**Background**

Owners of desktop 3D printers want to print two materials, or two colours, in one job. They need a dual filament extruder: the cold feeding unit that rides on the print carriage and pushes either of two filaments into a shared hotend. The maker builds printer feeders in a small workshop and also sells a single feeder in larger numbers. Small wearing parts should suit both. This is a mid-priced product, and reliable feeding matters more than the lowest cost.

**Goals**

- Feed and retract each 1.75 mm filament independently, one at a time, including soft, flexible grades.
- Push with 40 N in normal printing, and survive a blocked nozzle.
- Resolve at least 350 microsteps per millimetre. The printer's two stepper drivers give 3,200 microsteps a motor turn, at up to 1 A a phase.
- Let the user set the grip, load filament and move it by hand without tools. Releasing the grip takes no more than 40 N of finger force.
- Let the user reach a jam with the unit still on the carriage.

**Constraints**

- Volume: 1,000 a year.
- Size: within 135 x 95 x 70 mm, ready to print, without hotend and tubes.
- Mass: at most 600 g without hotend.
- Carriage: a flat plate parallel to the filaments, accelerating at up to 10 m/s². M3 screws come through it at 9.5 and 28 mm each side of the centreline, in two rows 50 mm apart.
- Hotend, which hangs from the unit: E3D Chimera or Cyclops pattern. Inlets are 18 mm apart and 6 mm from the front of a 30 x 18 mm top. Three M3 holes form a centred triangle, 17 mm wide and 12 mm deep, with its single hole toward the front. A 30 x 30 x 10 mm fan sits on either long side, flush with the top.
- Guide tubes: 4 mm outside, 2 mm inside, released by hand.
- Surroundings: indoor air, up to 45 °C at the carriage.
- Workshop: tooth cutting is limited to straight teeth, and moulds for large housings cannot be paid back. Assembly is by hand.

**Design reasoning**

**What the brief comes down to**

The filaments must leave 18 mm apart, but a motor strong enough to push 40 N is wider than that. Soft filament must not buckle between the wheels and the hotend. A blocked nozzle lets the motor pull up to its holding torque, so that sets the worst load, not the 40 N.

**Getting two motors onto paths 18 mm apart**

1. *Motors at the two ends, facing each other.* Two like feeders side by side, each with its own NEMA 17 motor, put the paths at least 42.3 mm apart, so each filament would have to shift 12 mm sideways after its wheels. That is bad for soft grades. Facing inward, each motor drives a wheel 9 mm from the middle and both filaments run straight. The length is 2 x (36 + 25) = 122 mm.

2. *Short motors.* I take 25 mm long motors of 0.7 A and 0.13 N m, at about 147 g each. Motors 40 mm long weigh around 280 g each and would bring the unit to about 770 g.

**Resolution and push from a short motor**

3. *One gear stage, 17 to 50 teeth.* The wheels work at 7.35 mm diameter. Driven directly, they give 3,200 / (π x 7.35) = 139 microsteps/mm and 0.13 / 0.003675 = 35 N at holding torque. Both fail. A ratio of 2.94 gives 408 microsteps/mm and 104 N. Feeding at 40 N takes 0.05 N m.

4. *Steel pinion, acetal gear.* At stall the teeth carry 0.13 / 0.00425 = 31 N, which is 31 / (4 x 0.5 x 0.41) = 38 MPa in the acetal. The gear stands 4.8 mm out of the shell's front edge, where a thumb can turn it.

**Gripping soft and hard filament**

5. *Both wheels driven.* A plain idler would leave one row of teeth to do all the pushing. Here each wheel has a band of fine teeth and a ring of 18 module 0.5 teeth that couples the pair. The rings are cut for 9.10 mm centres, with each wheel sunk 0.125 mm into the filament.

6. *A shallow groove.* The workshop cuts straight teeth only. A deep groove would cut them away under the filament, so the groove is 0.1 mm deep with a 4 mm radius.

7. *Guides close to the nip.* The block reaches to 2.7 mm from the wheels' centreline on both sides. The load at which free filament buckles falls with the square of its free length. A PTFE liner then runs from the block into the hotend.

**A lever that grips, releases and swings away**

8. *Hinge at the outlet end, spring at the inlet end.* The arms are 18.85 mm to the idler and 30.5 mm to the spring, so the pinch is 1.62 times the spring force. The spring has 0.9 mm wire, five active coils and about 7.9 N/mm. Pressed 3.8 mm, it gives 30 N and a pinch of 49 N. The thumbscrew can add 0.9 mm, for 37 N and 60 N, before its shoulder seats.

9. *A stop inside the spring.* A washer's sleeve meets the thumbscrew's collar at a spring length of 7.5 mm. Seven coils are solid at 6.3 mm. The grooves then stand about 2.7 mm apart, or 2.2 mm at the tightest setting, so the filament slides free. With the thumbscrew out, the lever swings 75° and bares both wheels.

**Keeping shafts in line in plastic**

10. *Sintered PA12 for block, shells, levers and hotend mount.* Moulds are ruled out, and milling these crossing bores and pockets takes many set-ups. Sintered holes are not accurate enough for bearings, so the seats are reamed.

11. *Tight outer rings, sliding shaft.* Bearings 8 mm outside go into 7.92 mm seats. I allow 0.03 mm for warm, damp PA12, which leaves 0.05 mm of grip. The journals are 4.99 mm, so the shaft slides in by hand and no pressing force crosses the balls.

12. *The shell locates the motor.* Its ring passes through the bracket and takes the motor's pilot. One piece therefore holds pilot and outer bearing, and the gear centres do not depend on the bracket.

**Where the forces go**

13. *The feed force closes through the plastic.* It runs from hotend to mount to block, by two M3 screws into brass inserts. With 104 N on one path, the mount's weakest section sees 104 x 28 x 10 / 38 = 766 N·mm, about 12 MPa.

14. *Aluminium brackets carry the unit.* One shape serves both ends, turned round. Its 3 mm leg is clamped between shell and motor by three M3 screws. The fourth corner belongs to the lever.

**Making 1,000 a year**

- Block, shells, levers, mount: laser-sintered PA12, dyed black, seats reamed in all but the mount. Needs open pockets for the powder and a straight way in for reamers.
- Brackets: sawn from 6061 extruded angle, milled, drilled, tapped.
- Drive shafts (16MnCr5) and idler wheels (100Cr6): turned, hobbed, hardened, ground. Needs necks below the tooth roots.
- Pinions (C45): turned, drilled, hobbed end to end.
- Gears: moulded acetal. This small mould is meant to be shared with the single feeder; whether it pays is still to be costed.
- Thumbscrews (42CrMo4): turned, ridges hobbed, blackened.
- Springs: coiled, with ground ends. Liners: cut from PTFE tube.
- Bought: motors, ball bearings, needle cages, axles, pins, collets and clips, inserts, washers, screws.

**Assembly**

1. Ream the seats, melt in the inserts, and press in collet rings and bearings.
2. Fix the pinions on the motor shafts.
3. Put needle cages in the idlers and press each axle into its lever, up to the lip.
4. Press the gears onto the shafts.
5. Fit pivot pins, dowels, levers and greased shafts to the block, then slide on the shells.
6. Add the brackets, push the motors straight in, and tighten the housing screws to 0.25 N m.
7. Fit washers, springs and thumbscrews, then liners and hotend mount. The hotend is screwed to the mount first.

**Check against the brief**

| Target | Verdict |
|---|---|
| Independent feed and retraction | Met: a motor for each path |
| 40 N push | Motor: needs 0.05 N m of its 0.13 N m holding torque; torque at feed speed to be tested. Grip: to be tested; I estimate 60 N before the teeth strip PLA |
| Soft filament | To be tested |
| Blocked nozzle | Mount 12 MPa, where sintered PA12 breaks at about 48; gear teeth 38 MPa, where acetal yields at about 65 cool but less when warm; a warm stall, insert pull-out and the gear's grip on its knurl to be tested |
| 350 microsteps/mm | Met: 408 |
| Release under 40 N | Met in the finger's hollow: at the stop 47 x 34 / 50 = 32 N. At its near end 47 x 34 / 44 = 36 N, but 40 N with a spring a tenth too stiff, so the spring's load needs a tolerance |
| Grip, loading and hand feed without tools | Met: thumbscrew, lever, exposed gear |
| Jam reached on the carriage | Met: lever swings 75° |
| 135 x 95 x 70 mm | Met: 122 x 83 x 60.5 |
| 600 g | Met: about 500 g |
| Carriage pattern, 10 m/s² | Met: holes at 9.5 and 28 mm, rows 50 mm apart; about 2 MPa in the bracket, which yields at about 240 |
| Hotend and fan | Met: paths 18.0 mm apart and 6 mm from the front, screw triangle 17 x 12 mm, seat open on both long sides |
| Guide tubes | 4 mm collets, freed by hand; pull to be tested |
| 45 °C | Bearing grip 0.05 mm left, before the motors' own heat; seat temperature and creep to be tested |
| Wearing parts shared with the single feeder | To be tested in that feeder |
| Workshop limits | Met: straight teeth, no mould for a housing |
| Mid-priced | Not costed |

Weak spots I accept, save the first, which stays open:

- The housing screws clamp through PA12 without metal sleeves. At 0.25 N m each pulls about 417 N, or 14 MPa under its washer, so the torque must be kept. How much pull is left after creep at 45 °C must be measured before release; if the joint loosens, sleeves must go in.
- The heads of those screws face the middle of the block, where no powered driver fits, so they are turned by hand.
- The groove leaves tooth lands of only 0.12 mm under the filament.
- With no filament, the coupling teeth bottom and stop the lever.
- The bearings' inner rings can creep on the journals, which are greased for that.

design.py (build123d, millimetres) builds the pieces and their assembly, and ends with product, the parts list, where each made piece names the folder of its shop programs. Its other words: bodies: what moves as one, the first standing still; flexible: thin and springy; order: each copy with the way it comes from, and how far; show: about six seconds of the product at work; stands: false if it is held, hung or bolted down; mounted: what a wall, door or bench holds; part_of: the larger machine; yearly: how many are made in a year; spec: the ratings, loads, sizes and flows of such a product; tolerances: datums, sizes and fits that matter, by piece. Part 1 of 2:

FILE: design.py
"""Dual filament extruder: two mirrored, geared feeders on one centre block.

Sizes are in the feeder's frame: x along the motors' axis from the middle, y along the filament, z toward the brackets.
"""
import math

from build123d import *


# Motor: NEMA 17 face
MOTOR_SIDE, MOTOR_LENGTH, MOTOR_CORNER = 42.3, 25, 4.5
BOLT_SQUARE, BOLT_DEPTH, PILOT_D, PILOT_H = 31, 4.5, 22, 2
FRONT_CAP, REAR_CAP, CAP_LUG, STACK_D = 7, 9, 1.5, 50
SHAFT_D, MOTOR_SHAFT, FLAT_R, FLAT_L = 5, 20, 2, 18
SOCKET_W, SOCKET_H, SOCKET_OUT, BOARD_T, PIN_PITCH = 15.4, 6, 26.5, 1.2, 2
CASE_SCREW_SEAT = 2.8

# The stack along x
BLOCK_X, SHELL_X, WALL, PLATE = 19.5, 33, 3, 3
MOTOR_X = SHELL_X + PLATE
HALF, CORNER, FRONT = 21, 3.5, -33
M3, M3_CLEAR, M3_PITCH = 3, 3.4, 0.5
BOLT = BOLT_SQUARE / 2
BOLTS = [(-BOLT, BOLT), (BOLT, BOLT), (BOLT, -BOLT)]
BOLT_L, BOLT_HEAD, WASHER_T, LOCK_T = 25, 2, 0.5, 0.8  # low heads leave the key room between the brackets
DOWEL, DOWEL_L, PINION_ROOM = (0, 16), 10, 11.4  # with the pivot pin, this dowel locates the shell
PILOT_BORE, SPIGOT_D, SPIGOT_L, BRACKET_BORE = PILOT_D + 0.03, 25.6, 2.7, 26  # the shell reaches through the bracket and takes the motor's pilot

# Reduction
MODULE, PINION_TEETH, GEAR_TEETH = 0.5, 17, 50
PINION_BACKLASH, GEAR_BACKLASH, CENTRE_PLAY = 0.1, 0.06, 0.1
DRIVE_Y = -MODULE * (PINION_TEETH + GEAR_TEETH) / 2 - CENTRE_PLAY
GEAR_X, GEAR_W = 25.5, 4
GEAR_WEB, RIM_D, HUB_D, HUB_X, HUB_L, GEAR_BORE = 2, 16.5, 9.4, 23, 6, 5.92
PINION_X, PINION_L, PINION_BORE = 24.5, 9, 5.02  # set 0.5 off the motor's pilot
PINION_D = MODULE * (PINION_TEETH + 2)
SET_D, SET_PITCH, SET_L, SET_SCREW_AT = 2.5, 0.45, 3, 6.8  # between the gear and the motor

# Feed wheels and shafts
PATH_X, FILAMENT_D, TUBE_D, TUBE_BORE = 9, 1.75, 4, 2  # paths 18 apart, as on the twin hotend
BORE_D, NIP, BITE = 2.2, 2.7, 0.125  # each wheel's teeth sink so far into PLA at the drawn tension
SYNC_MODULE, SYNC_TEETH, SYNC_SHIFT, SYNC_W, SYNC_BACKLASH = 0.5, 18, 0.1, 4, 0.06  # shifted to mesh on 1.75 filament, and still in mesh on 2.0
GRIP_MODULE, GRIP_TEETH, GRIP_W, GRIP_BACKLASH = 0.3, 24, 3.6, 0.18  # cut thin, so that they come to a point
GROOVE_D, GROOVE_R = 7.6, 4  # a wide, shallow groove leaves the hobbed teeth a land of only 0.12 under the filament
NECK_D, WHEEL_L, WHEEL_END = 6.4, 14, 0.6  # plain ends run against the lever's cheeks
SYNC_D, GRIP_D = SYNC_MODULE * (SYNC_TEETH + 2 + 2 * SYNC_SHIFT), GRIP_MODULE * (GRIP_TEETH + 2)
CENTRES = GROOVE_D + FILAMENT_D - 2 * BITE  # the idler rides on the filament
IDLER, PATH_Z = (DRIVE_Y, -CENTRES), -CENTRES / 2
GRIP_X = PATH_X - GRIP_W / 2
WHEEL_X = GRIP_X - WHEEL_END
SYNC_X = WHEEL_X + WHEEL_L - WHEEL_END - SYNC_W
BEARING_D, BEARING_W, BEARING_X = 8, 2.5, (1.5, 29.5)  # MR85ZZ ball bearings
JOURNAL_D = SHAFT_D - 0.01  # the bearings are tight in block and shell; the greased journals slide into them, so that no pressing force crosses the balls
SHOULDER_D, SEAT_D, COLLAR_D, END_PLAY, LEAD, SEAT_LEAD = 5.8, 6, 7, 0.2, 0.3, 0.2
SHAFT_ENDS = (BEARING_X[0] + END_PLAY, BEARING_X[1] + BEARING_W - END_PLAY)
SHOULDERS = (BEARING_X[0] + BEARING_W + END_PLAY, BEARING_X[1] - END_PLAY)
PIN_D, AXLE_L, PIVOT_L, PIVOT_X, CAGE_D, CAGE_L = 3, 19.8, 28, 1, 5, 7
RACE_D = CAGE_D + 0.01  # K3x5x7 needle cages run in a G6 bore, on an axle that is not over 3.000

# Lever and tensioner
PLAY = 0.3
LEVER_X, LEVER_W, CHEEK_X = 4.3, 18, 24.3
LEVER_TOP, LEVER_BOTTOM, ROOF, HOLLOW_Y, TIP_Y = -18.3, -22.6, -16.8, -42, -52.5
CHEEKS = [(LEVER_X, WHEEL_X - END_PLAY), (WHEEL_X + WHEEL_L + END_PLAY, CHEEK_X)]
LIP_T, LIP_BORE = 1.5, 2  # a lip in the outer cheek keeps the axle off the gear; a punch passes its bore
AXLE_X = CHEEK_X - LIP_T - AXLE_L  # pressed into both cheeks up to the lip, and shut in by the block
PIVOT, BOSS_R, ROOF_Y = (2, -12), 3.4, -23
BACK = [(PIVOT[0] + 2, PIVOT[1] - 2.7), (-8, LEVER_BOTTOM)]  # the lever's sloping back
OPEN, SWUNG = 3.5, 75  # the thumbscrew stops the lever; with it out, the lever swings clear of the wheels until its back meets the block
SHUT = -math.degrees((CENTRES - SYNC_D + 2.25 * SYNC_MODULE) / (PIVOT[0] - DRIVE_Y))  # with no filament, the synchronising teeth bottom
SCREW_X, SCREW_Y, HEAD_Z, HEAD_H = 13, -28.5, -32.7, 3.3
RIDGE_MODULE, RIDGES = 0.3, 35  # the head's straight knurl is cut with the finest hob
HEAD_D = RIDGE_MODULE * (RIDGES + 2)
SCREW_L, SHANK_D, SHANK_L, RELIEF_D, RELIEF_L = 22, 3.5, 15, 2.3, 1.3
GUIDE_D, SLEEVE_L, STOP_L = 4.3, 2.5, 5  # inside the spring, the washer's sleeve meets the screw's collar before the coils close
SPRING_D, WIRE, COILS, SPRING_FREE = 6.4, 0.9, 5, 13.4  # the coils slide freely over collar and sleeve
SPRING_L = LEVER_BOTTOM - WASHER_T - HEAD_Z

# Block, shells and brackets
CHIN_Y, CHIN_Z = -30, CORNER - HALF
CASE = [(FRONT, CHIN_Z), (CHIN_Y, -HALF), (HALF - CORNER, -HALF), (HALF, CORNER - HALF), (HALF, HALF - CORNER), (HALF - CORNER, HALF), (-HALF, HALF)]
BROW = [(-HALF, 17.5), (-30, 8.5), (FRONT, 2)]  # the block's outline goes on from the case's down to the inlet face
NOSE = [(-HALF, 7), (-25, 2.5), (-25, -5), (FRONT, -13.3)]  # and the shell's round the bearing to its nose
RECESS_X, RECESS_Z, RECESS_Y, WINDOW_R = 16, 11.7, 11.7, 15
PIN_SEAT, PIVOT_BORE, BEARING_SEAT, RING_SEAT = 2.97, 3.1, 7.92, 6.92  # reamed
SHELL_PINS = [(PIVOT, PIVOT_X + PIVOT_L + PLAY - BLOCK_X), (DOWEL, DOWEL_L / 2 + 1)]  # places and depths
RING_D, RING_L, COLLET_NECK, COLLET_D, CLIP_D, CLIP_T = 7, 5, 5, 6.4, 9, 1
COLLET_ROOM_D, COLLET_ROOM = 6.3, RING_L + CLIP_T + PLAY  # below the ring's shoulder, to press the collet in and free the tube
CLIP_TURNS = (65, 25)  # the clips sit at any angle
TUBE_SEAT, TUBE_END, LINER_Y, LINER_L = 4.2, -24, -11, 55  # the liner is trimmed to butt in the hotend, which traps it
LINER_SEAT, LINER_GRIP, LINER_MOUTH = 3.9, 3, 2.5  # until then a ring keeps it in, where its bore is drilled out
FILAMENT_Y, FILAMENT_L = FRONT + 2, 58  # a short length in each path
INSERT_D, INSERT_L = 4, 5  # inserts for the thumbscrews and the hotend mount
PLATE_Z, PLATE_X, PLATE_Y, PLATE_R, EDGE = 24.5, (5.5, 32), 29, 1.5, 0.5
PLATE_HOLES = [(x, y) for x in (9.5, 28) for y in (-25, 25)]

# Hotend mount, for an E3D Chimera or Cyclops: heat sink 30 x 18, inlets 6 from its front, three M3 holes in its top
SINK_W, SINK_Z, SINK_SEAT = 30, PATH_Z + 3, 1.5
SINK_HOLES = [(-8.5, SINK_Z + 6), (8.5, SINK_Z + 6), (0, SINK_Z - 6)]
MOUNT_X, MOUNT_T, MOUNT_H, MOUNT_SCREW_L, LUG = 19, 7, 23, 12, 8  # its two screws stand beside the heat sink, level with the paths

MIN = (Align.CENTER, Align.CENTER, Align.MIN)
MAX = (Align.CENTER, Align.CENTER, Align.MAX)


def across(x):
    """The plane square to the motors' axis: sketches on it are in (y, z)."""
    return Plane.YZ.offset(x)


def insert_seats(side):
    """The mouths of the holes for the thumbscrew's insert and the hotend mount's, with z pointing out of the block."""
    return [Pos(side * SCREW_X, SCREW_Y, ROOF) * Rot(X=180), Pos(side * MOUNT_X, HALF, PATH_Z) * Rot(X=-90)]


def involute(module, teeth, backlash, shift=0):
    """Outline of a spur gear of 20 degrees, with a tooth on +x."""
    pressure, pitch = math.radians(20), module * teeth / 2
    base, root, tip = pitch * math.cos(pressure), pitch + (shift - 1.25) * module, pitch + (shift + 1) * module
    start = max(base, root)

    def flank(r, tooth, side):
        roll = math.acos(min(base / r, 1))
        half = ((math.pi / 2 + 2 * shift * math.tan(pressure)) * module - backlash) / (2 * pitch) + math.tan(pressure) - pressure - math.tan(roll) + roll
        angle = 2 * math.pi * tooth / teeth + side * half
        return r * math.cos(angle), r * math.sin(angle)

    with BuildSketch() as outline:
        with BuildLine():
            for k in range(teeth):
                for side in (-1, 1):
                    ThreePointArc(*[flank(r, k, side) for r in (start, pitch, tip)])
                    if root < base:
                        Line(flank(root, k, side), flank(base, k, side))
                RadiusArc(flank(tip, k, -1), flank(tip, k, 1), -tip)
                RadiusArc(flank(root, k, 1), flank(root, k + 1, -1), -root)
        make_face()
    return outline.sketch


def hexagon(flats):
    with BuildSketch() as outline:
        RegularPolygon(flats / 2, 6, major_radius=False)
    return outline.sketch


def swung(point, angle):
    """Where a point of the lever lies when this is opened by an angle."""
    return tuple(Vector(PIVOT) + (Vector(point) - Vector(PIVOT)).rotate(Axis.Z, angle))[:2]


def lever_room():
    """The room in which a lever swings, open below; its rear wall is the back of the lever when swung clear."""
    near, far = [swung(point, SWUNG) for point in BACK]
    top = PIVOT[1] + BOSS_R + 0.4
    with BuildSketch() as room:
        Polygon((FRONT - 1, ROOF), (FRONT - 1, far[1]), far, near, (near[0], top), (ROOF_Y, top), (ROOF_Y, ROOF), align=None)
        with Locations(IDLER):
            Circle(GRIP_D / 2 + 0.4)
        with Locations(PIVOT):
            Circle(BOSS_R + PLAY)
    return room.sketch


def make_block():
    with BuildPart() as block:
        with BuildSketch(across(0)):
            Polygon(*CASE, *BROW, align=None)
        extrude(amount=BLOCK_X)
        with Locations((MOUNT_X, HALF - LUG / 2, PATH_Z)):  # lug for the hotend mount
            Box(LUG, LUG, LUG)
        # Recesses for the screw heads, the front one with a rib in its middle
        with BuildSketch(Plane.XY.offset(RECESS_Z)):
            Polygon((0, FRONT), (RECESS_X, FRONT), (RECESS_X, -9), (4, -9), (2, -RECESS_Y), (0, -RECESS_Y), align=None)
        extrude(amount=HALF, mode=Mode.SUBTRACT)
        with Locations((0, RECESS_Y, RECESS_Z), (0, RECESS_Y, -RECESS_Z - HALF)):
            Box(RECESS_X, HALF, HALF, align=Align.MIN, mode=Mode.SUBTRACT)
        with BuildSketch(across(BLOCK_X)) as pocket:  # lightening pocket
            Polygon((-25.5, 4), (-21.5, 6.7), (7, 6.7), (7, -0.5), (13, -0.5), (13, 9.7), (-23.5, 9.7), (-28, 6.7), align=None)
            fillet(pocket.vertices(), 1.4)
        extrude(amount=2 - BLOCK_X, mode=Mode.SUBTRACT)
        with BuildSketch(across(LEVER_X - PLAY)):  # room for the lever and the wheels, close round the nip
            add(lever_room())
            with Locations((DRIVE_Y, 0)):
                Circle(GRIP_D / 2 + 0.4)
            with Locations((DRIVE_Y, PATH_Z)):
                Rectangle(2 * NIP, 4)
        extrude(amount=BLOCK_X, mode=Mode.SUBTRACT)
        with BuildSketch(across(AXLE_X - PLAY)):  # groove in which the axle's end swings; its floor is the inward stop
            with BuildLine() as swing:
                ThreePointArc(*[swung(IDLER, angle) for angle in (SHUT, OPEN, SWUNG)])
            SlotArc(swing.edge(), PIN_D + 1)
        extrude(amount=LEVER_X - AXLE_X, mode=Mode.SUBTRACT)
        with BuildSketch(across(SYNC_X - 1)):  # room for the synchronising teeth
            SlotCenterPoint((DRIVE_Y, PATH_Z), (DRIVE_Y, 0), SYNC_D + 1)
        extrude(amount=BLOCK_X, mode=Mode.SUBTRACT)
        with Locations(across(LEVER_X - PLAY)):  # bearing seat, relieved for the inner ring, and the pivot pin's
            with Locations((DRIVE_Y, 0)):
                CounterSinkHole(BEARING_SEAT / 2, BEARING_SEAT / 2 + LEAD, BEARING_W, 90)
                Hole(BEARING_D / 2 - 0.7, LEVER_X)
            with Locations(PIVOT):
                Hole(PIN_SEAT / 2, LEVER_X - PIVOT_X)
        with Locations(across(BLOCK_X)):
            Hole(SHAFT_D / 2 + 1, BLOCK_X - MOTOR_X + MOTOR_SHAFT + 1.5)  # room for the motor's shaft
            with Locations(DOWEL):
                Hole(PIN_SEAT / 2, DOWEL_L / 2)
            with Locations(*BOLTS):
                Hole(M3_CLEAR / 2, BLOCK_X - RECESS_X + 1)
        with BuildSketch(Plane.XY.offset(PATH_Z)), Locations((PATH_X, 0)):  # filament path: seats for collet, tube and liner, and a funnel into each bore
            Polygon((0, FRONT), (RING_SEAT / 2, FRONT), (RING_SEAT / 2, FRONT + RING_L), (COLLET_ROOM_D / 2, FRONT + RING_L),
                    (COLLET_ROOM_D / 2, FRONT + COLLET_ROOM), (TUBE_SEAT / 2, FRONT + COLLET_ROOM + 0.8), (TUBE_SEAT / 2, TUBE_END),
                    (BORE_D / 2, TUBE_END + 1), (BORE_D / 2, DRIVE_Y), (BORE_D / 2 + 0.4, DRIVE_Y + NIP), (BORE_D / 2, DRIVE_Y + NIP + 1.5),
                    (BORE_D / 2, LINER_Y), (LINER_SEAT / 2, LINER_Y), (LINER_SEAT / 2, LINER_Y + LINER_GRIP),
                    (TUBE_SEAT / 2, LINER_Y + LINER_GRIP + 0.5), (TUBE_SEAT / 2, HALF), (0, HALF), align=None)
        revolve(axis=Axis((PATH_X, 0, PATH_Z), (0, 1, 0)), mode=Mode.SUBTRACT)
        with Locations((SCREW_X, SCREW_Y, ROOF)):  # room for the thumbscrew's tip
            Cylinder(M3_CLEAR / 2, SCREW_L - SHANK_L + 1, align=MIN, mode=Mode.SUBTRACT)
        with Locations(*insert_seats(1)):
            Cylinder(INSERT_D / 2, INSERT_L + 1, align=MAX, mode=Mode.SUBTRACT)
        mirror(about=Plane.YZ)
    return block.part


def make_right_shell():
    with BuildPart() as shell:
        with BuildSketch(across(BLOCK_X)) as side:
            Polygon(*CASE, *NOSE, align=None)
            fillet([side.vertices().sort_by_distance(corner)[0] for corner in NOSE[:3]], 6)
        extrude(amount=SHELL_X - BLOCK_X)
        with BuildSketch(Plane.XY):  # the nose is bevelled on both sides
            Polygon((27.5, FRONT), (SHELL_X, FRONT), (SHELL_X, CHIN_Y), align=None)
            Polygon((BLOCK_X, FRONT), (BLOCK_X + 1, FRONT), (BLOCK_X, FRONT + 1), align=None)
        extrude(amount=HALF, both=True, mode=Mode.SUBTRACT)
        with BuildSketch(across(BLOCK_X)):  # gear room, which breaks out as the window
            with Locations((DRIVE_Y, 0)):
                Circle(WINDOW_R)
        extrude(amount=SHELL_X - WALL - BLOCK_X, mode=Mode.SUBTRACT)
        with BuildSketch(across(BLOCK_X)):
            add(lever_room())
        extrude(amount=LEVER_X + LEVER_W + PLAY - BLOCK_X, mode=Mode.SUBTRACT)
        with BuildSketch(across(BLOCK_X)):  # deeper for the lever's outer cheek
            add(lever_room())
            with Locations((ROOF_Y, 0)):
                Rectangle(HALF, 3 * HALF, align=(Align.MAX, Align.CENTER), mode=Mode.SUBTRACT)
        extrude(amount=CHEEK_X + PLAY - BLOCK_X, mode=Mode.SUBTRACT)
        with BuildSketch(across(SHELL_X)) as pocket:  # lightening pocket in the nose
            Polygon((-28.8, -18.5), (-19, -18.5), (-19, -16), (-28.8, -13.2), align=None)
            fillet(pocket.vertices(), 1.2)
        extrude(amount=CHEEK_X + 1.8 - SHELL_X, mode=Mode.SUBTRACT)
        with BuildSketch(across(BLOCK_X)) as pocket:  # lightening pocket behind the pinion
            Polygon((8.5, -10.5), (18.5, -10.5), (18.5, 10.5), (10.5, 10.5), (10.5, 18.5), (4, 18.5), (4, 8.5), (8.5, 8.5), align=None)
            fillet(pocket.vertices(), 1.5)
        extrude(amount=SHELL_X - WALL - BLOCK_X, mode=Mode.SUBTRACT)
        with Locations((MOUNT_X, HALF - LUG / 2, PATH_Z)):  # notch for the block's lug
            Box(LUG + 1, LUG + 1, LUG + 1, mode=Mode.SUBTRACT)
        with Locations(across(SHELL_X)):  # seat for the motor's pilot, reamed in the same jig as the bearing's
            Cylinder(SPIGOT_D / 2, SPIGOT_L, align=MIN)
            Cylinder(PILOT_BORE / 2, SPIGOT_L, align=MIN, mode=Mode.SUBTRACT)
            CounterSinkHole(PINION_ROOM / 2 + 2, PILOT_BORE / 2, WALL, 118)  # room for the drill's point
            Hole(PINION_ROOM / 2)
        chamfer(shell.faces().sort_by(Axis.X)[-1].edges(), LEAD)
        with Locations(across(BEARING_X[1])), Locations((DRIVE_Y, 0)):  # bearing seat
            Cylinder(BEARING_D / 2 + 2, WALL, align=MIN)
            with Locations(Rot(X=180)):
                CounterSinkHole(BEARING_SEAT / 2, BEARING_SEAT / 2 + LEAD, BEARING_W, 90)
            Hole(BEARING_D / 2 - 0.7)
        with Locations(across(BLOCK_X)):
            with Locations(*BOLTS):
                Hole(M3_CLEAR / 2)
            for spot, depth in SHELL_PINS:
                with Locations(spot):
                    Cylinder(PIN_D / 2, depth, align=MIN, mode=Mode.SUBTRACT)
    return shell.part


def make_left_shell():
    return mirror(make_right_shell(), Plane.YZ)


def make_right_lever():
    with BuildPart() as lever:
        with BuildSketch(across(LEVER_X)) as side:  # paddle, with a hollow for the finger, and arm, which thickens toward the slot
            with BuildLine():
                Polyline((HOLLOW_Y, LEVER_TOP), (ROOF_Y + 1, ROOF - 0.8), (-20, -15), (-8, -15), PIVOT,
                         *BACK, (TIP_Y + 2, LEVER_BOTTOM), (TIP_Y, -20.8), (TIP_Y, -18.8))
                ThreePointArc((TIP_Y, -18.8), (-48, -19.5), (HOLLOW_Y, LEVER_TOP))
            make_face()
            fillet([v for v in side.vertices() if abs(v.X - HOLLOW_Y) < 0.1], 5)
            with Locations(PIVOT):
                Circle(BOSS_R)
        extrude(amount=LEVER_W)
        with BuildSketch(Plane.XY.offset(LEVER_BOTTOM)):  # the paddle narrows to its tip
            with BuildLine():
                for edge, inward in ((LEVER_X, 1), (LEVER_X + LEVER_W, -1)):
                    ThreePointArc((edge, SCREW_Y), (edge + inward * 2.4, HOLLOW_Y), (edge + inward * 5.6, TIP_Y))
                    Line((edge, SCREW_Y), (edge, HALF))
                Line((LEVER_X + 5.6, TIP_Y), (LEVER_X + LEVER_W - 5.6, TIP_Y))
                Line((LEVER_X, HALF), (LEVER_X + LEVER_W, HALF))
            make_face()
        extrude(amount=HALF, dir=(0, 0, 1), mode=Mode.INTERSECT)
        fillet([e for e in lever.edges() if e.center().Y < SCREW_Y - 1 and (e.center().Y < TIP_Y + 3 or abs(e.tangent_at(0.5).X) < 0.9)], 0.6)
        for x0, x1 in CHEEKS:  # cheeks
            with BuildSketch(across(x0)):
                Polygon((-20, LEVER_TOP), (-4, LEVER_TOP), PIVOT, (PIVOT[0], PIVOT[1] + BOSS_R), (DRIVE_Y, PIVOT[1] + BOSS_R), (-20, IDLER[1]), align=None)
                with Locations(IDLER, PIVOT):
                    Circle(BOSS_R)
            extrude(amount=x1 - x0)
        with Locations(across(LEVER_X)):
            with Locations(IDLER):
                Cylinder(PIN_SEAT / 2, CHEEK_X - LIP_T - LEVER_X, align=MIN, mode=Mode.SUBTRACT)
                Hole(LIP_BORE / 2)
            with Locations(PIVOT):
                Hole(PIVOT_BORE / 2)
        with BuildSketch(Plane.XY):  # slot for the thumbscrew
            with Locations((SCREW_X, SCREW_Y - 0.9)):
                SlotOverall(6.4, SHANK_D + 2 * PLAY, rotation=90)
        extrude(amount=LEVER_BOTTOM, mode=Mode.SUBTRACT)
    return lever.part


def make_left_lever():
    return mirror(make_right_lever(), Plane.YZ)


def make_bracket():
    with BuildPart() as bracket:
        with BuildSketch(across(SHELL_X)):  # leg with the NEMA 17 face
            Polygon((-HALF, PLATE_Z), (-HALF, CORNER - HALF), (CORNER - HALF, -HALF), (HALF - CORNER, -HALF), (HALF, CORNER - HALF), (HALF, PLATE_Z), align=None)
        extrude(amount=PLATE)
        with BuildSketch(Plane.XY.offset(PLATE_Z)) as plate:  # mounting face
            with Locations((PLATE_X[0], 0)):
                Rectangle(PLATE_X[1] - PLATE_X[0], 2 * PLATE_Y, align=(Align.MIN, Align.CENTER))
                fillet(plate.vertices(), PLATE_R)
                Rectangle(SHELL_X - PLATE_X[0], 2 * HALF, align=(Align.MIN, Align.CENTER))
        extrude(amount=-PLATE)
        chamfer(bracket.faces().sort_by(Axis.Z)[-1].edges() + bracket.faces().sort_by(Axis.X)[-1].edges(), EDGE)
        with Locations(across(MOTOR_X)):
            Hole(BRACKET_BORE / 2, PLATE)
            with GridLocations(BOLT_SQUARE, BOLT_SQUARE, 2, 2):
                Hole(M3_CLEAR / 2, PLATE)
        with Locations(Plane.XY.offset(PLATE_Z)), Locations(*PLATE_HOLES):  # tapped M3
            CounterSinkHole(M3 / 2, M3 / 2 + EDGE, PLATE, 90)
    return bracket.part

def make_hotend_mount():
    with BuildPart() as mount:
        with BuildSketch(Plane.XZ), Locations((0, SINK_Z)):
            RectangleRounded(2 * MOUNT_X + LUG, MOUNT_H, 2)
        extrude(amount=-MOUNT_T)
        with Locations((0, MOUNT_T, SINK_Z)):  # seat that squares the heat sink to the paths, open on both long sides for its 30 x 30 fan
            Box(SINK_W + 0.4, 2 * SINK_SEAT, MOUNT_H, mode=Mode.SUBTRACT)
        with Locations(Plane.XZ):
            with Locations(*SINK_HOLES):  # the hotend's own screws go in from behind
                CounterBoreHole(M3_CLEAR / 2, 3.1, BOLT_HEAD + PLAY)
            with Locations((0, PATH_Z)):
                with GridLocations(2 * PATH_X, 0, 2, 1):
                    Hole(TUBE_D / 2 + 0.2)
                with GridLocations(2 * MOUNT_X, 0, 2, 1):
                    Hole(M3_CLEAR / 2)
    return mount.part


def feed_wheel():
    """What the drive and idler wheels share: a band of fine teeth with the filament's groove, a neck and the synchronising teeth."""
    with BuildPart() as wheel:
        with BuildSketch(Plane.XY.offset(GRIP_X)):
            add(involute(GRIP_MODULE, GRIP_TEETH, GRIP_BACKLASH))
        extrude(amount=GRIP_W)
        with Locations((0, 0, PATH_X)):
            Torus(GROOVE_D / 2 + GROOVE_R, GROOVE_R, mode=Mode.SUBTRACT)
        with Locations((0, 0, WHEEL_X)):
            Cylinder(NECK_D / 2, WHEEL_L, align=MIN)
        with BuildSketch(Plane.XY.offset(SYNC_X)):
            add(involute(SYNC_MODULE, SYNC_TEETH, SYNC_BACKLASH, SYNC_SHIFT))
        extrude(amount=SYNC_W)
    return wheel.part


def make_drive_shaft():  # the gear's seat is knurled
    with BuildPart() as shaft:
        for d, start, end in ((JOURNAL_D, *SHAFT_ENDS), (SHOULDER_D, SHOULDERS[0], WHEEL_X), (COLLAR_D, SYNC_X, HUB_X), (SEAT_D, HUB_X, SHOULDERS[1])):
            with Locations((0, 0, start)):
                Cylinder(d / 2, end - start, align=MIN)
        ends = shaft.edges().filter_by(GeomType.CIRCLE).sort_by(Axis.Z)
        chamfer([ends[0], ends[-1]], LEAD)
        chamfer(shaft.edges().filter_by(GeomType.CIRCLE).filter_by(lambda e: abs(2 * e.radius - SEAT_D) < 0.01).sort_by(Axis.Z)[-1], SEAT_LEAD)
        add(feed_wheel())
    return shaft.part


def make_idler_wheel():
    with BuildPart() as wheel:
        add(feed_wheel())
        with Locations((0, 0, WHEEL_X)):
            Hole(RACE_D / 2)
    return wheel.part


def make_pinion():  # toothed from end to end, so that it slides straight into mesh
    with BuildPart() as pinion:
        Cylinder(PINION_D / 2, PINION_L, align=MIN)
        chamfer(pinion.edges().sort_by(Axis.Z)[0], EDGE)
        extrude(involute(MODULE, PINION_TEETH, PINION_BACKLASH), PINION_L, mode=Mode.INTERSECT)
        Hole(PINION_BORE / 2)
        with Locations(across(0)), Locations((0, SET_SCREW_AT)):  # tapped M2.5
            Cylinder(SET_D / 2, PINION_D, align=MIN, mode=Mode.SUBTRACT)
    return pinion.part


def make_gear():
    with BuildPart() as gear:
        with BuildSketch(Plane.XY.offset(GEAR_X)):
            add(involute(MODULE, GEAR_TEETH, GEAR_BACKLASH))
            Circle(RIM_D / 2, mode=Mode.SUBTRACT)
        extrude(amount=GEAR_W)
        with Locations((0, 0, GEAR_X + GEAR_W / 2)):  # web
            Cylinder(RIM_D / 2, GEAR_WEB)
        with Locations((0, 0, HUB_X)):  # hub, tight on the shaft's knurl
            Cylinder(HUB_D / 2, HUB_L, align=MIN)
            Hole(GEAR_BORE / 2)
        fillet(gear.edges().filter_by(GeomType.CIRCLE).filter_by_position(Axis.Z, GEAR_X + 0.6, GEAR_X + GEAR_W - 0.6).filter_by(lambda e: e.is_closed), 0.45)
    return gear.part


def make_thumbscrew():
    with BuildPart() as screw:
        Cylinder(HEAD_D / 2, HEAD_H, align=MAX)
        chamfer(screw.edges().filter_by(GeomType.CIRCLE), EDGE)
        extrude(involute(RIDGE_MODULE, RIDGES, 0), -HEAD_H, mode=Mode.INTERSECT)
        Cylinder(GUIDE_D / 2, STOP_L, align=MIN)
        Cylinder(SHANK_D / 2, SHANK_L, align=MIN)  # its shoulder seats on the insert at the tightest setting, where the lever still opens
        Cylinder(RELIEF_D / 2, SCREW_L, align=MIN)
        with Locations((0, 0, SCREW_L)):
            Cylinder(M3 / 2, SCREW_L - SHANK_L - RELIEF_L, align=MAX)
        chamfer(screw.edges().sort_by(Axis.Z)[-1], 0.4)
    return screw.part


def sleeve(outside, inside, length):
    with BuildPart() as part:
        Cylinder(outside / 2, length, align=MIN)
        Hole(inside / 2)
    return part.part


def make_spring():
    return sleeve(SPRING_D, SPRING_D - 2 * WIRE, SPRING_L)


def make_liner():
    with BuildPart() as liner:
        Cylinder(TUBE_D / 2, LINER_L, align=MAX)
        with Locations((0, 0, -LINER_GRIP)):  # the drill's cone leads the filament's tip in
            CounterSinkHole(TUBE_BORE / 2, LINER_MOUTH / 2, counter_sink_angle=118)
    return liner.part


# Bought parts; windings, rotors, balls, needles, the collets' steel teeth and the motor screws' shanks are left undrawn

def stack_outline(inset=0):
    with BuildSketch() as outline:
        Rectangle(MOTOR_SIDE - 2 * inset, MOTOR_SIDE - 2 * inset)
        Circle(STACK_D / 2 - inset, mode=Mode.INTERSECT)
    return outline.sketch


def motor_core():
    with BuildPart() as core:
        with BuildSketch(Plane.XY.offset(-FRONT_CAP)):
            add(stack_outline())
        extrude(amount=FRONT_CAP + REAR_CAP - MOTOR_LENGTH)
    return core.part


def motor_cap(face, inward, thick):
    """An end cap from its outer face inward; its corners reach on over the stack's."""
    with BuildPart() as cap:
        with BuildSketch(Plane.XY.offset(face)) as outline:
            Rectangle(MOTOR_SIDE, MOTOR_SIDE)
            chamfer(outline.vertices(), MOTOR_CORNER)
            fillet(outline.vertices(), 1.5)
        extrude(amount=inward * (thick + CAP_LUG))
        fillet(cap.faces().sort_by(Axis.Z)[0 if inward > 0 else -1].edges(), 0.6)
        add(motor_core(), mode=Mode.SUBTRACT)
        Cylinder(SHAFT_D / 2 + 0.05, 2 * MOTOR_LENGTH, mode=Mode.SUBTRACT)
    return cap.part


def make_motor_front():
    with BuildPart() as cap:
        add(motor_cap(0, -1, FRONT_CAP))
        Cylinder(PILOT_D / 2, PILOT_H, align=MIN)
        Hole(SHAFT_D / 2 + 0.05)
        with GridLocations(BOLT_SQUARE, BOLT_SQUARE, 2, 2):
            Hole(M3 / 2, BOLT_DEPTH)
    return cap.part


def make_motor_stack():
    with BuildPart() as stack:
        add(motor_core())
        with BuildSketch(*[Plane.XY.offset(-FRONT_CAP - 0.75 * k) for k in range(1, 12)]):  # laminations
            Circle(STACK_D / 2 + 1)
            add(stack_outline(0.1), mode=Mode.SUBTRACT)
        extrude(amount=0.15, mode=Mode.SUBTRACT)
        Hole(SHAFT_D / 2 + 0.05)
    return stack.part


def make_motor_rear():
    with BuildPart() as cap:
        add(motor_cap(-MOTOR_LENGTH, 1, REAR_CAP))
        with BuildSketch(Plane.XY.offset(-MOTOR_LENGTH)):  # shelf under the socket
            with Locations((0.3 - SOCKET_OUT, 0)):
                RectangleRounded(8, SOCKET_W + 0.6, 1, align=(Align.MIN, Align.CENTER))
        extrude(amount=REAR_CAP - SOCKET_H - BOARD_T)
        with Locations((0, 0, -MOTOR_LENGTH)):
            Cylinder(4, 2.5, align=MIN, mode=Mode.SUBTRACT)
            with GridLocations(BOLT_SQUARE, BOLT_SQUARE, 2, 2):
                Cylinder(3.2, CASE_SCREW_SEAT, align=MIN, mode=Mode.SUBTRACT)
    return cap.part


def make_motor_shaft():
    with BuildPart() as shaft:
        with Locations((0, 0, MOTOR_SHAFT)):
            Cylinder(SHAFT_D / 2, MOTOR_SHAFT + MOTOR_LENGTH - 1.5, align=MAX)
        chamfer(shaft.edges().sort_by(Axis.Z)[-1], LEAD)
        with Locations((FLAT_R, 0, MOTOR_SHAFT)):
            Box(1, SHAFT_D, FLAT_L, align=(Align.MIN, Align.CENTER, Align.MAX), mode=Mode.SUBTRACT)
    return shaft.part


def make_motor_board():
    with BuildPart() as board:
        with Locations((-SOCKET_OUT, 0, REAR_CAP - MOTOR_LENGTH - SOCKET_H)):
            Box(SOCKET_OUT - MOTOR_SIDE / 2, SOCKET_W, BOARD_T, align=(Align.MIN, Align.CENTER, Align.MAX))
    return board.part


def make_motor_socket():
    deep, edge = SOCKET_OUT - MOTOR_SIDE / 2, (Align.MIN, Align.CENTER, Align.MAX)
    with BuildPart() as socket:
        with Locations((-SOCKET_OUT, 0, REAR_CAP - MOTOR_LENGTH)):
            Box(deep, SOCKET_W, SOCKET_H, align=edge)
            Box(deep - 1.5, 7.5, 1, align=edge, mode=Mode.SUBTRACT)  # gap for the plug's ribs
            with Locations((0, 0, -0.7)):
                Box(deep - 1, SOCKET_W - 1.6, SOCKET_H - 2.4, align=edge, mode=Mode.SUBTRACT)
            with Locations((0, 0, -2)):  # slits in both end walls, so that they spring over the plug
                Box(2, SOCKET_W, 1, align=edge, mode=Mode.SUBTRACT)
    return socket.part


def make_motor_pins():
    with BuildPart() as pins:
        with Locations((-MOTOR_SIDE / 2 - 1, 0, REAR_CAP - MOTOR_LENGTH - 2.8)), GridLocations(0, PIN_PITCH, 1, 4):
            Box(3.4, 0.5, 0.5, align=(Align.MAX, Align.CENTER, Align.CENTER))
    return pins.part


def make_motor_screw():
    with BuildPart() as head:
        Cylinder(2.6, 2, align=MAX)
        fillet(head.edges().sort_by(Axis.Z)[0], 1.2)
        with Locations((0, 0, -2)), PolarLocations(0, 2, angular_range=180):
            Box(3, 0.7, 1.2, align=MIN, mode=Mode.SUBTRACT)
    return head.part


def make_collet_ring():
    with BuildPart() as ring:
        Cylinder(RING_D / 2, RING_L, align=MAX)
        with Locations((0, 0, -RING_L)):
            Cone(COLLET_D / 2 - 0.2, COLLET_NECK / 2, 2.5, align=MIN, mode=Mode.SUBTRACT)
        Hole(COLLET_NECK / 2)
        with BuildSketch(Plane.XZ), Locations((RING_D / 2, -0.5), (RING_D / 2, -1.6)):  # barbs
            Polygon((0, 0), (-0.25, -0.9), (0, -0.9), align=None)
        revolve(axis=Axis.Z, mode=Mode.SUBTRACT)
    return ring.part


def make_collet():
    with BuildPart() as collet:
        with Locations((0, 0, CLIP_T)):
            Cylinder(COLLET_D / 2, 1.2, align=MIN)
            fillet(collet.edges().sort_by(Axis.Z)[-1], 0.4)
            Cylinder(COLLET_NECK / 2, RING_L + CLIP_T, align=MAX)
        with Locations((0, 0, -RING_L)):
            Cone(COLLET_D / 2 - 0.2, COLLET_NECK / 2, 2.5, align=MIN)
        with Locations((0, 0, CLIP_T + 1.2)):  # for the guide tube, 4 outside
            CounterSinkHole(TUBE_D / 2 + 0.05, TUBE_D / 2 + 0.35, counter_sink_angle=90)
    return collet.part


def make_clip():
    with BuildPart() as clip:
        with BuildSketch():
            Circle(CLIP_D / 2)
            Circle(COLLET_NECK / 2, mode=Mode.SUBTRACT)
            Polygon((0, -1.7), (0, 1.7), (-CLIP_D / 2, 3), (-CLIP_D / 2, -3), align=None, mode=Mode.SUBTRACT)
            with Locations((CLIP_D / 2 - 0.6, 0)):
                Circle(0.4, mode=Mode.SUBTRACT)
        extrude(amount=CLIP_T)
    return clip.part


def low_head_screw(length):
    with BuildPart() as screw:
        Cylinder(2.75, BOLT_HEAD, align=MIN)
        fillet(screw.edges().sort_by(Axis.Z)[-1], 0.4)
        Cylinder(M3 / 2, length, align=MAX)
        chamfer(screw.edges().sort_by(Axis.Z)[0], LEAD)
        with BuildSketch(Plane.XY.offset(BOLT_HEAD)):
            add(hexagon(2))
        extrude(amount=-1.5, mode=Mode.SUBTRACT)
    return screw.part


def make_housing_screw():  # tightened to 0.25 N m, which is 14 MPa under its washer
    return low_head_screw(BOLT_L)


def make_mount_screw():
    return low_head_screw(MOUNT_SCREW_L)


def make_washer():
    return sleeve(7, 3.2, WASHER_T)


def make_lock_washer():
    with BuildPart() as washer:
        add(sleeve(6.2, 3.6, LOCK_T))
        with Locations(Pos(3, 0, LOCK_T / 2) * Rot(X=30)):  # split
            Box(3, 0.25, 4 * LOCK_T, mode=Mode.SUBTRACT)
    return washer.part


def make_shoulder_washer():
    with BuildPart() as washer:
        Cylinder(3.5, WASHER_T, align=MIN)
        Cylinder(GUIDE_D / 2, SLEEVE_L, align=MAX)
        Hole(SHANK_D / 2 + 0.1)
    return washer.part


def make_bearing_outer_ring():
    return sleeve(BEARING_D, 6.4, BEARING_W)


def make_bearing_inner_ring():
    return sleeve(6.3, SHAFT_D, BEARING_W)


def make_needle_cage():
    return sleeve(CAGE_D, PIN_D, CAGE_L)


def make_set_screw():
    with BuildPart() as screw:
        Cylinder(SET_D / 2, SET_L, align=MAX)
        chamfer(screw.edges().sort_by(Axis.Z)[0], LEAD)
        with BuildSketch():
            add(hexagon(1.3))
        extrude(amount=-1.2, mode=Mode.SUBTRACT)
    return screw.part


def make_insert():
    with BuildPart() as insert:
        Cylinder(INSERT_D / 2, INSERT_L, align=MAX)
        Hole(M3 / 2)
    return insert.part


def dowel(length):
    with BuildPart() as pin:
        Cylinder(PIN_D / 2, length, align=MIN)
        chamfer(pin.edges().filter_by(GeomType.CIRCLE), LEAD)
    return pin.part


def make_axle():
    return dowel(AXLE_L)


def make_pivot_pin():
    return dowel(PIVOT_L)


def make_dowel():
    return dowel(DOWEL_L)


def make_filament():
    with BuildPart() as filament:
        Cylinder(FILAMENT_D / 2, FILAMENT_L, align=MIN)
    return filament.part


SIDES = (1, -1)
HEEL, TOE = Vector(0, HALF - CORNER, -HALF), Vector(0, SCREW_Y + HEAD_D / 2 - 0.5, HEAD_Z - HEAD_H)
TILT = Rot(X=-math.degrees(math.atan2(HEEL.Z - TOE.Z, HEEL.Y - TOE.Y)))
POSE = Pos(Z=-(TILT * Pos(HEEL)).position.Z) * TILT


def at(x, y, z):
    return list((POSE * Pos(x, y, z)).position)


def way(x, y, z):
    return list((TILT * Pos(x, y, z)).position)


def outward(side, x, y=0, z=0):
    """A place on the right (1) or left (-1), with its z pointing to that side's motor."""
    return POSE * Plane((side * x, y, z), (0, 1, 0), (side, 0, 0)).location


def on_path(side, y, heading):
    return POSE * Plane((side * PATH_X, y, PATH_Z), (1, 0, 0), (0, heading, 0)).location


def on_screw(side, z):
    return POSE * Pos(side * SCREW_X, SCREW_Y, z)


if __name__ == "__main__":
    motors = [outward(s, MOTOR_X) * Rot(X=180) for s in SIDES]
    bolts = [outward(s, RECESS_X - WASHER_T - LOCK_T, *spot) for s in SIDES for spot in BOLTS]
    mount_washers = [POSE * insert_seats(s)[1] * Pos(Z=MOUNT_T) for s in SIDES]
    bearings = [outward(s, x, DRIVE_Y) for s in SIDES for x in BEARING_X]
    bracket, shaft, idler, pinion, gear = make_bracket(), make_drive_shaft(), make_idler_wheel(), make_pinion(), make_gear()
    assembly = Compound(children=[
        POSE * make_block(),  # Block-1
        POSE * make_right_shell(),  # Right shell-1
        POSE * make_left_shell(),  # Left shell-1
        POSE * make_right_lever(),  # Right lever-1
        POSE * make_left_lever(),  # Left lever-1
        POSE * Pos(Y=HALF) * make_hotend_mount(),  # Hotend mount-1
        *[POSE * Rot(Z=turn) * bracket for turn in (0, 180)],  # Bracket
        *[outward(s, 0, DRIVE_Y) * shaft for s in SIDES],  # Drive shaft
        *[outward(s, 0, DRIVE_Y) * gear for s in SIDES],  # Gear
        *[outward(s, 0, *IDLER) * Rot(Z=180 / SYNC_TEETH) * idler for s in SIDES],  # Idler wheel
        *[outward(s, PINION_X) * pinion for s in SIDES],  # Pinion
        *[on_screw(s, HEAD_Z) * make_thumbscrew() for s in SIDES],  # Thumbscrew
        *[on_screw(s, HEAD_Z) * make_spring() for s in SIDES],  # Spring
        *[on_path(s, LINER_Y, -1) * make_liner() for s in SIDES],  # Liner
        *[place * make_motor_front() for place in motors],  # Motor front cap
        *[place * make_motor_stack() for place in motors],  # Motor stack
        *[place * make_motor_rear() for place in motors],  # Motor rear cap
        *[place * make_motor_shaft() for place in motors],  # Motor shaft
        *[place * make_motor_board() for place in motors],  # Motor board
        *[place * make_motor_socket() for place in motors],  # Motor socket
        *[place * make_motor_pins() for place in motors],  # Motor pins
        *[place * spot * Pos(Z=CASE_SCREW_SEAT - MOTOR_LENGTH) * make_motor_screw() for place in motors for spot in GridLocations(BOLT_SQUARE, BOLT_SQUARE, 2, 2)],  # Motor screw
        *[on_path(s, FRONT, -1) * make_collet_ring() for s in SIDES],  # Collet ring
        *[on_path(s, FRONT, -1) * make_collet() for s in SIDES],  # Collet
        *[on_path(s, FRONT, -1) * Rot(Z=turn) * make_clip() for s, turn in zip(SIDES, CLIP_TURNS)],  # Collet clip
        *[place * Rot(X=180) * make_housing_screw() for place in bolts],  # Housing screw
        *[place * make_lock_washer() for place in bolts],  # Lock washer
        *[place * make_washer() for place in [bolt * Pos(Z=LOCK_T) for bolt in bolts] + mount_washers],  # Washer
        *[place * Pos(Z=WASHER_T) * make_mount_screw() for place in mount_washers],  # Mount screw
        *[outward(s, PINION_X + SET_SCREW_AT, FLAT_R + SET_L) * Rot(Y=90) * make_set_screw() for s in SIDES],  # Set screw
        *[place * make_bearing_outer_ring() for place in bearings],  # Bearing outer ring
        *[place * make_bearing_inner_ring() for place in bearings],  # Bearing inner ring
        *[outward(s, WHEEL_X + k * CAGE_L, *IDLER) * make_needle_cage() for s in SIDES for k in (0, 1)],  # Needle cage
        *[outward(s, AXLE_X, *IDLER) * make_axle() for s in SIDES],  # Axle
        *[outward(s, PIVOT_X, *PIVOT) * make_pivot_pin() for s in SIDES],  # Pivot pin
        *[outward(s, BLOCK_X - DOWEL_L / 2, *DOWEL) * make_dowel() for s in SIDES],  # Dowel
        *[on_screw(s, LEVER_BOTTOM - WASHER_T) * make_shoulder_washer() for s in SIDES],  # Shoulder washer
        *[POSE * seat * make_insert() for s in SIDES for seat in insert_seats(s)],  # Insert
        *[on_path(s, FILAMENT_Y, 1) * make_filament() for s in SIDES],  # Filament
    ])

MOTOR = "NEMA 17 stepper motor, 42 x 25, D shaft 5, 0.7 A, 0.13 N m, with socket"
COLLET = "press-in collet for 4 mm tube"
BEARING = "ball bearing MR85ZZ, 5 x 8 x 2.5"
FEED = math.pi * (GROOVE_D - 2 * BITE) / 360  # mm of filament for a degree of the wheels
RATIO = PINION_TEETH / GEAR_TEETH
TAKEN_OUT, TIGHTEST = [360 * travel / M3_PITCH for travel in (-50, ROOF - HEAD_Z - SHANK_L)]  # the thumbscrew leaves its thread after 6 mm
WASHER_TRAVEL = [STOP_L + SLEEVE_L - SPRING_L, SPRING_FREE - SPRING_L]


def sintered(folder):
    return {"folder": folder, "material": "PA12", "finish": "#333336 plastic"}


def in_line(sides, pin, dowel, *seats):
    """The jig holds the seats to the joint face and the two pins' holes, so that a shaft's bearings are in line and the gears keep their distance."""
    holes = [(pin, *PIVOT), (dowel, *DOWEL), *seats]
    return {"datums": [[sides[0] * BLOCK_X, -6, HALF - 1], [sides[0] * pin, *PIVOT], [sides[0] * dowel, *DOWEL]],
            "features": [{"at": [side * x, y, z], "position": 0.06} for side in sides for x, y, z in holes]}


def thread(male, start, end, d=M3, pitch=M3_PITCH):
    return {"male": male, "d": d, "pitch": pitch, "from": start, "to": end}

def feeder(side):
    """Bodies, joins, joints and assembly steps of the right (1) or left (-1) feeder."""
    n, hand = (1, "right") if side > 0 else (2, "left")
    lever, shell, out, up = f"{hand.title()} lever-1", f"{hand.title()} shell-1", way(side, 0, 0), way(0, 0, 1)
    axis, front, back, down = way(1, 0, 0), way(0, -1, 0), way(0, 1, 0), way(0, 0, -1)

    def one(*pieces):
        return [f"{piece}-{n}" for piece in pieces]

    def several(piece, count):
        return [f"{piece}-{(n - 1) * count + k + 1}" for k in range(count)]

    def put(copies, start, travel):
        return {"put": copies, "from": start, "travel": travel}

    shaft, gear, idler, pinion, screw, spring, washer, rotor, filament = one(
        "Drive shaft", "Gear", "Idler wheel", "Pinion", "Thumbscrew", "Spring", "Shoulder washer", "Motor shaft", "Filament")
    outer, inner, cages, inserts = [several(piece, 2) for piece in ("Bearing outer ring", "Bearing inner ring", "Needle cage", "Insert")]
    motor = one("Motor front cap", "Motor stack", "Motor rear cap", "Motor shaft", "Motor board", "Motor socket", "Motor pins") + several("Motor screw", 4)
    bolts = list(zip(several("Housing screw", 3), several("Lock washer", 3), several("Washer", 3), (front, back, back)))
    return {
        "bodies": {f"{hand} rotor": [rotor, pinion, *one("Set screw")], f"{hand} drive": [shaft, gear, *inner], f"{hand} lever": [lever, *one("Axle")],
                   f"{hand} idler": [idler, *cages],  # the cages roll round more slowly than the wheel
                   f"{hand} washer": [washer, spring],  # the spring only bears on the washer
                   f"{hand} thumbscrew": [screw], f"{hand} filament": [filament]},
        "joins": [[gear, shaft, "press"], [outer[0], "Block-1", "press"], [outer[1], shell, "press"], [*one("Axle"), lever, "press"],
                  *[[copy, "Block-1", "press"] for copy in one("Pivot pin", "Dowel", "Collet ring", "Liner")],
                  *[[insert, "Block-1", "press"] for insert in inserts],  # melted in, and held by their knurls
                  [*one("Collet clip", "Collet"), "clamp"]],  # with its clip off, the collet can be pressed in to free the tube
        "joints": [
            {"name": f"{hand} motor", "type": "hinge", "on": "frame", "moves": f"{hand} rotor", "at": at(side * MOTOR_X, 0, 0), "axis": axis},
            {"name": f"{hand} drive", "type": "hinge", "on": "frame", "moves": f"{hand} drive", "at": at(side * GEAR_X, DRIVE_Y, 0), "axis": axis},
            {"name": f"{hand} release", "type": "hinge", "on": "frame", "moves": f"{hand} lever", "at": at(side * SCREW_X, *PIVOT), "axis": axis,
             "range": [SHUT, SWUNG], "after": {f"{hand} tension": TAKEN_OUT}, "holds_by": [washer, lever]},
            {"name": f"{hand} idler", "type": "hinge", "on": f"{hand} lever", "moves": f"{hand} idler", "at": at(side * SCREW_X, *IDLER), "axis": axis},
            {"name": f"{hand} tension", "type": "screw", "on": "frame", "moves": f"{hand} thumbscrew", "at": at(side * SCREW_X, SCREW_Y, ROOF), "axis": up,
             "pitch": M3_PITCH, "range": [TAKEN_OUT, TIGHTEST], "comes_out": True, "holds_by": [screw, inserts[0]]},
            {"name": f"{hand} washer", "type": "slide", "on": f"{hand} thumbscrew", "moves": f"{hand} washer", "at": at(side * SCREW_X, SCREW_Y, LEVER_BOTTOM), "axis": up, "range": WASHER_TRAVEL},
            {"name": f"{hand} feed", "type": "slide", "on": "frame", "moves": f"{hand} filament", "at": at(side * PATH_X, DRIVE_Y, PATH_Z), "axis": back,
             "range": [-40, 12], "comes_out": True}],  # filament from a spool feeds without end
        "stops": [{"joint": f"{hand} release", "at": SHUT, "between": [idler, shaft]}, {"joint": f"{hand} release", "at": SWUNG, "between": [lever, "Block-1"]},
                  {"joint": f"{hand} tension", "at": TIGHTEST, "between": [screw, inserts[0]]}, {"joint": f"{hand} washer", "at": WASHER_TRAVEL[0], "between": [washer, screw]}],
        "couples": [{"follows": f"{hand} drive", "drive": f"{hand} motor", "ratio": -RATIO, "between": [gear, pinion]},
                    {"follows": f"{hand} idler", "drive": f"{hand} drive", "ratio": -1, "between": [idler, shaft]},
                    {"follows": f"{hand} feed", "drive": f"{hand} drive", "ratio": FEED, "between": [filament, shaft], "friction": True}],  # both wheels bite and push
        "followers": [{"joint": f"{hand} washer", "between": [washer, lever], "toward": 1}],
        "springs": [{"copy": spring, "from": [f"{hand} thumbscrew", at(side * SCREW_X, SCREW_Y, HEAD_Z)], "to": [f"{hand} washer", at(side * SCREW_X, SCREW_Y, HEAD_Z + SPRING_L)]}],
        "order": [
            put(inserts[:1], down, 12), put(inserts[1:], back, 7), put(one("Collet ring", "Collet"), front, 8), put(one("Collet clip"), clip_way(side), 8),
            put([outer[0], inner[0]], out, 22), put(one("Pivot pin", "Dowel"), out, 24),
            {"group": f"{hand} idler", "steps": [{"put": [idler]}, put(cages[:1], way(-side, 0, 0), 9), put(cages[1:], out, 9)]},
            {"group": f"{hand} lever", "steps": [{"put": [lever]}, put([f"@{hand} idler"], up, 15), put(one("Axle"), way(-side, 0, 0), 22)]},
            put([f"@{hand} lever"], out, 28),
            {"group": f"{hand} drive", "steps": [{"put": [shaft]}, put([gear], out, 12)]},
            put([f"@{hand} drive"], out, 30),
            {"group": f"{hand} shell", "steps": [{"put": [shell]}, put([outer[1], inner[1]], way(-side, 0, 0), 14)]},
            put([f"@{hand} shell"], out, 16), put(one("Bracket"), out, 30),
            {"group": f"{hand} motor", "steps": [{"put": motor}, put([pinion], way(-side, 0, 0), MOTOR_SHAFT), put(one("Set screw"), back, 6)]},
            put([f"@{hand} motor"], out, MOTOR_SHAFT + 2),
            *[step for bolt, lock, ring, start in bolts for step in (
                {"group": bolt.lower(), "steps": [{"put": [bolt]}, put([lock], out, BOLT_L + 2), put([ring], out, BOLT_L + 2)]},
                {"put": [f"@{bolt.lower()}"], "path": [way(-side * (BOLT_L - WASHER_T - LOCK_T + 0.2), 0, 0), [24 * v for v in start]]})],
            {"group": f"{hand} tensioner", "steps": [{"put": [screw]}, put([spring], up, SCREW_L + 2), put([washer], up, SCREW_L)]},
            put([f"@{hand} tensioner"], down, 16), put(one("Liner"), back, HALF - LINER_Y + 2)]}


def clip_way(side):
    turn = math.radians(CLIP_TURNS[SIDES.index(side)])
    return way(math.cos(turn), 0, math.sin(turn))


right, left = feeder(1), feeder(-1)
product = {
    "name": "Dual filament extruder",
    "yearly": 1000,
    "part_of": "3D printer",
    "stands": False,
    "mounted": ["Bracket-1", "Bracket-2"],
    "pieces": {
        "Block": sintered("block"),
        "Right shell": sintered("right_shell"),
        "Left shell": sintered("left_shell"),
        "Right lever": sintered("right_lever"),
        "Left lever": sintered("left_lever"),
        "Hotend mount": sintered("hotend_mount"),
        "Bracket": {"folder": "bracket", "material": "aluminium 6061-T6", "finish": "aluminium"},
        "Drive shaft": {"folder": "drive_shaft", "material": "case-hardening steel 16MnCr5", "finish": "steel"},
        "Idler wheel": {"folder": "idler_wheel", "material": "bearing steel 100Cr6", "finish": "steel"},
        "Gear": {"folder": "gear", "material": "acetal (POM)", "finish": "white plastic"},
        "Pinion": {"folder": "pinion", "material": "steel C45", "finish": "blackened steel",
                   "threads": [thread(False, [SHAFT_D / 2, 0, SET_SCREW_AT], [PINION_D / 2, 0, SET_SCREW_AT], SET_D, SET_PITCH)]},
        "Thumbscrew": {"folder": "thumbscrew", "material": "alloy steel 42CrMo4", "finish": "blackened steel",
                       "threads": [thread(True, [0, 0, SHANK_L + RELIEF_L], [0, 0, SCREW_L])]},
        "Spring": {"folder": "spring", "material": "spring steel", "finish": "blackened steel"},
        "Liner": {"folder": "liner", "material": "PTFE", "finish": "white plastic"},
        "Motor front cap": {"bought": MOTOR, "material": "die-cast aluminium", "finish": "black paint", "grams": 28,
                            "threads": [thread(False, [x, y, 0], [x, y, -BOLT_DEPTH]) for x in (-BOLT, BOLT) for y in (-BOLT, BOLT)]},
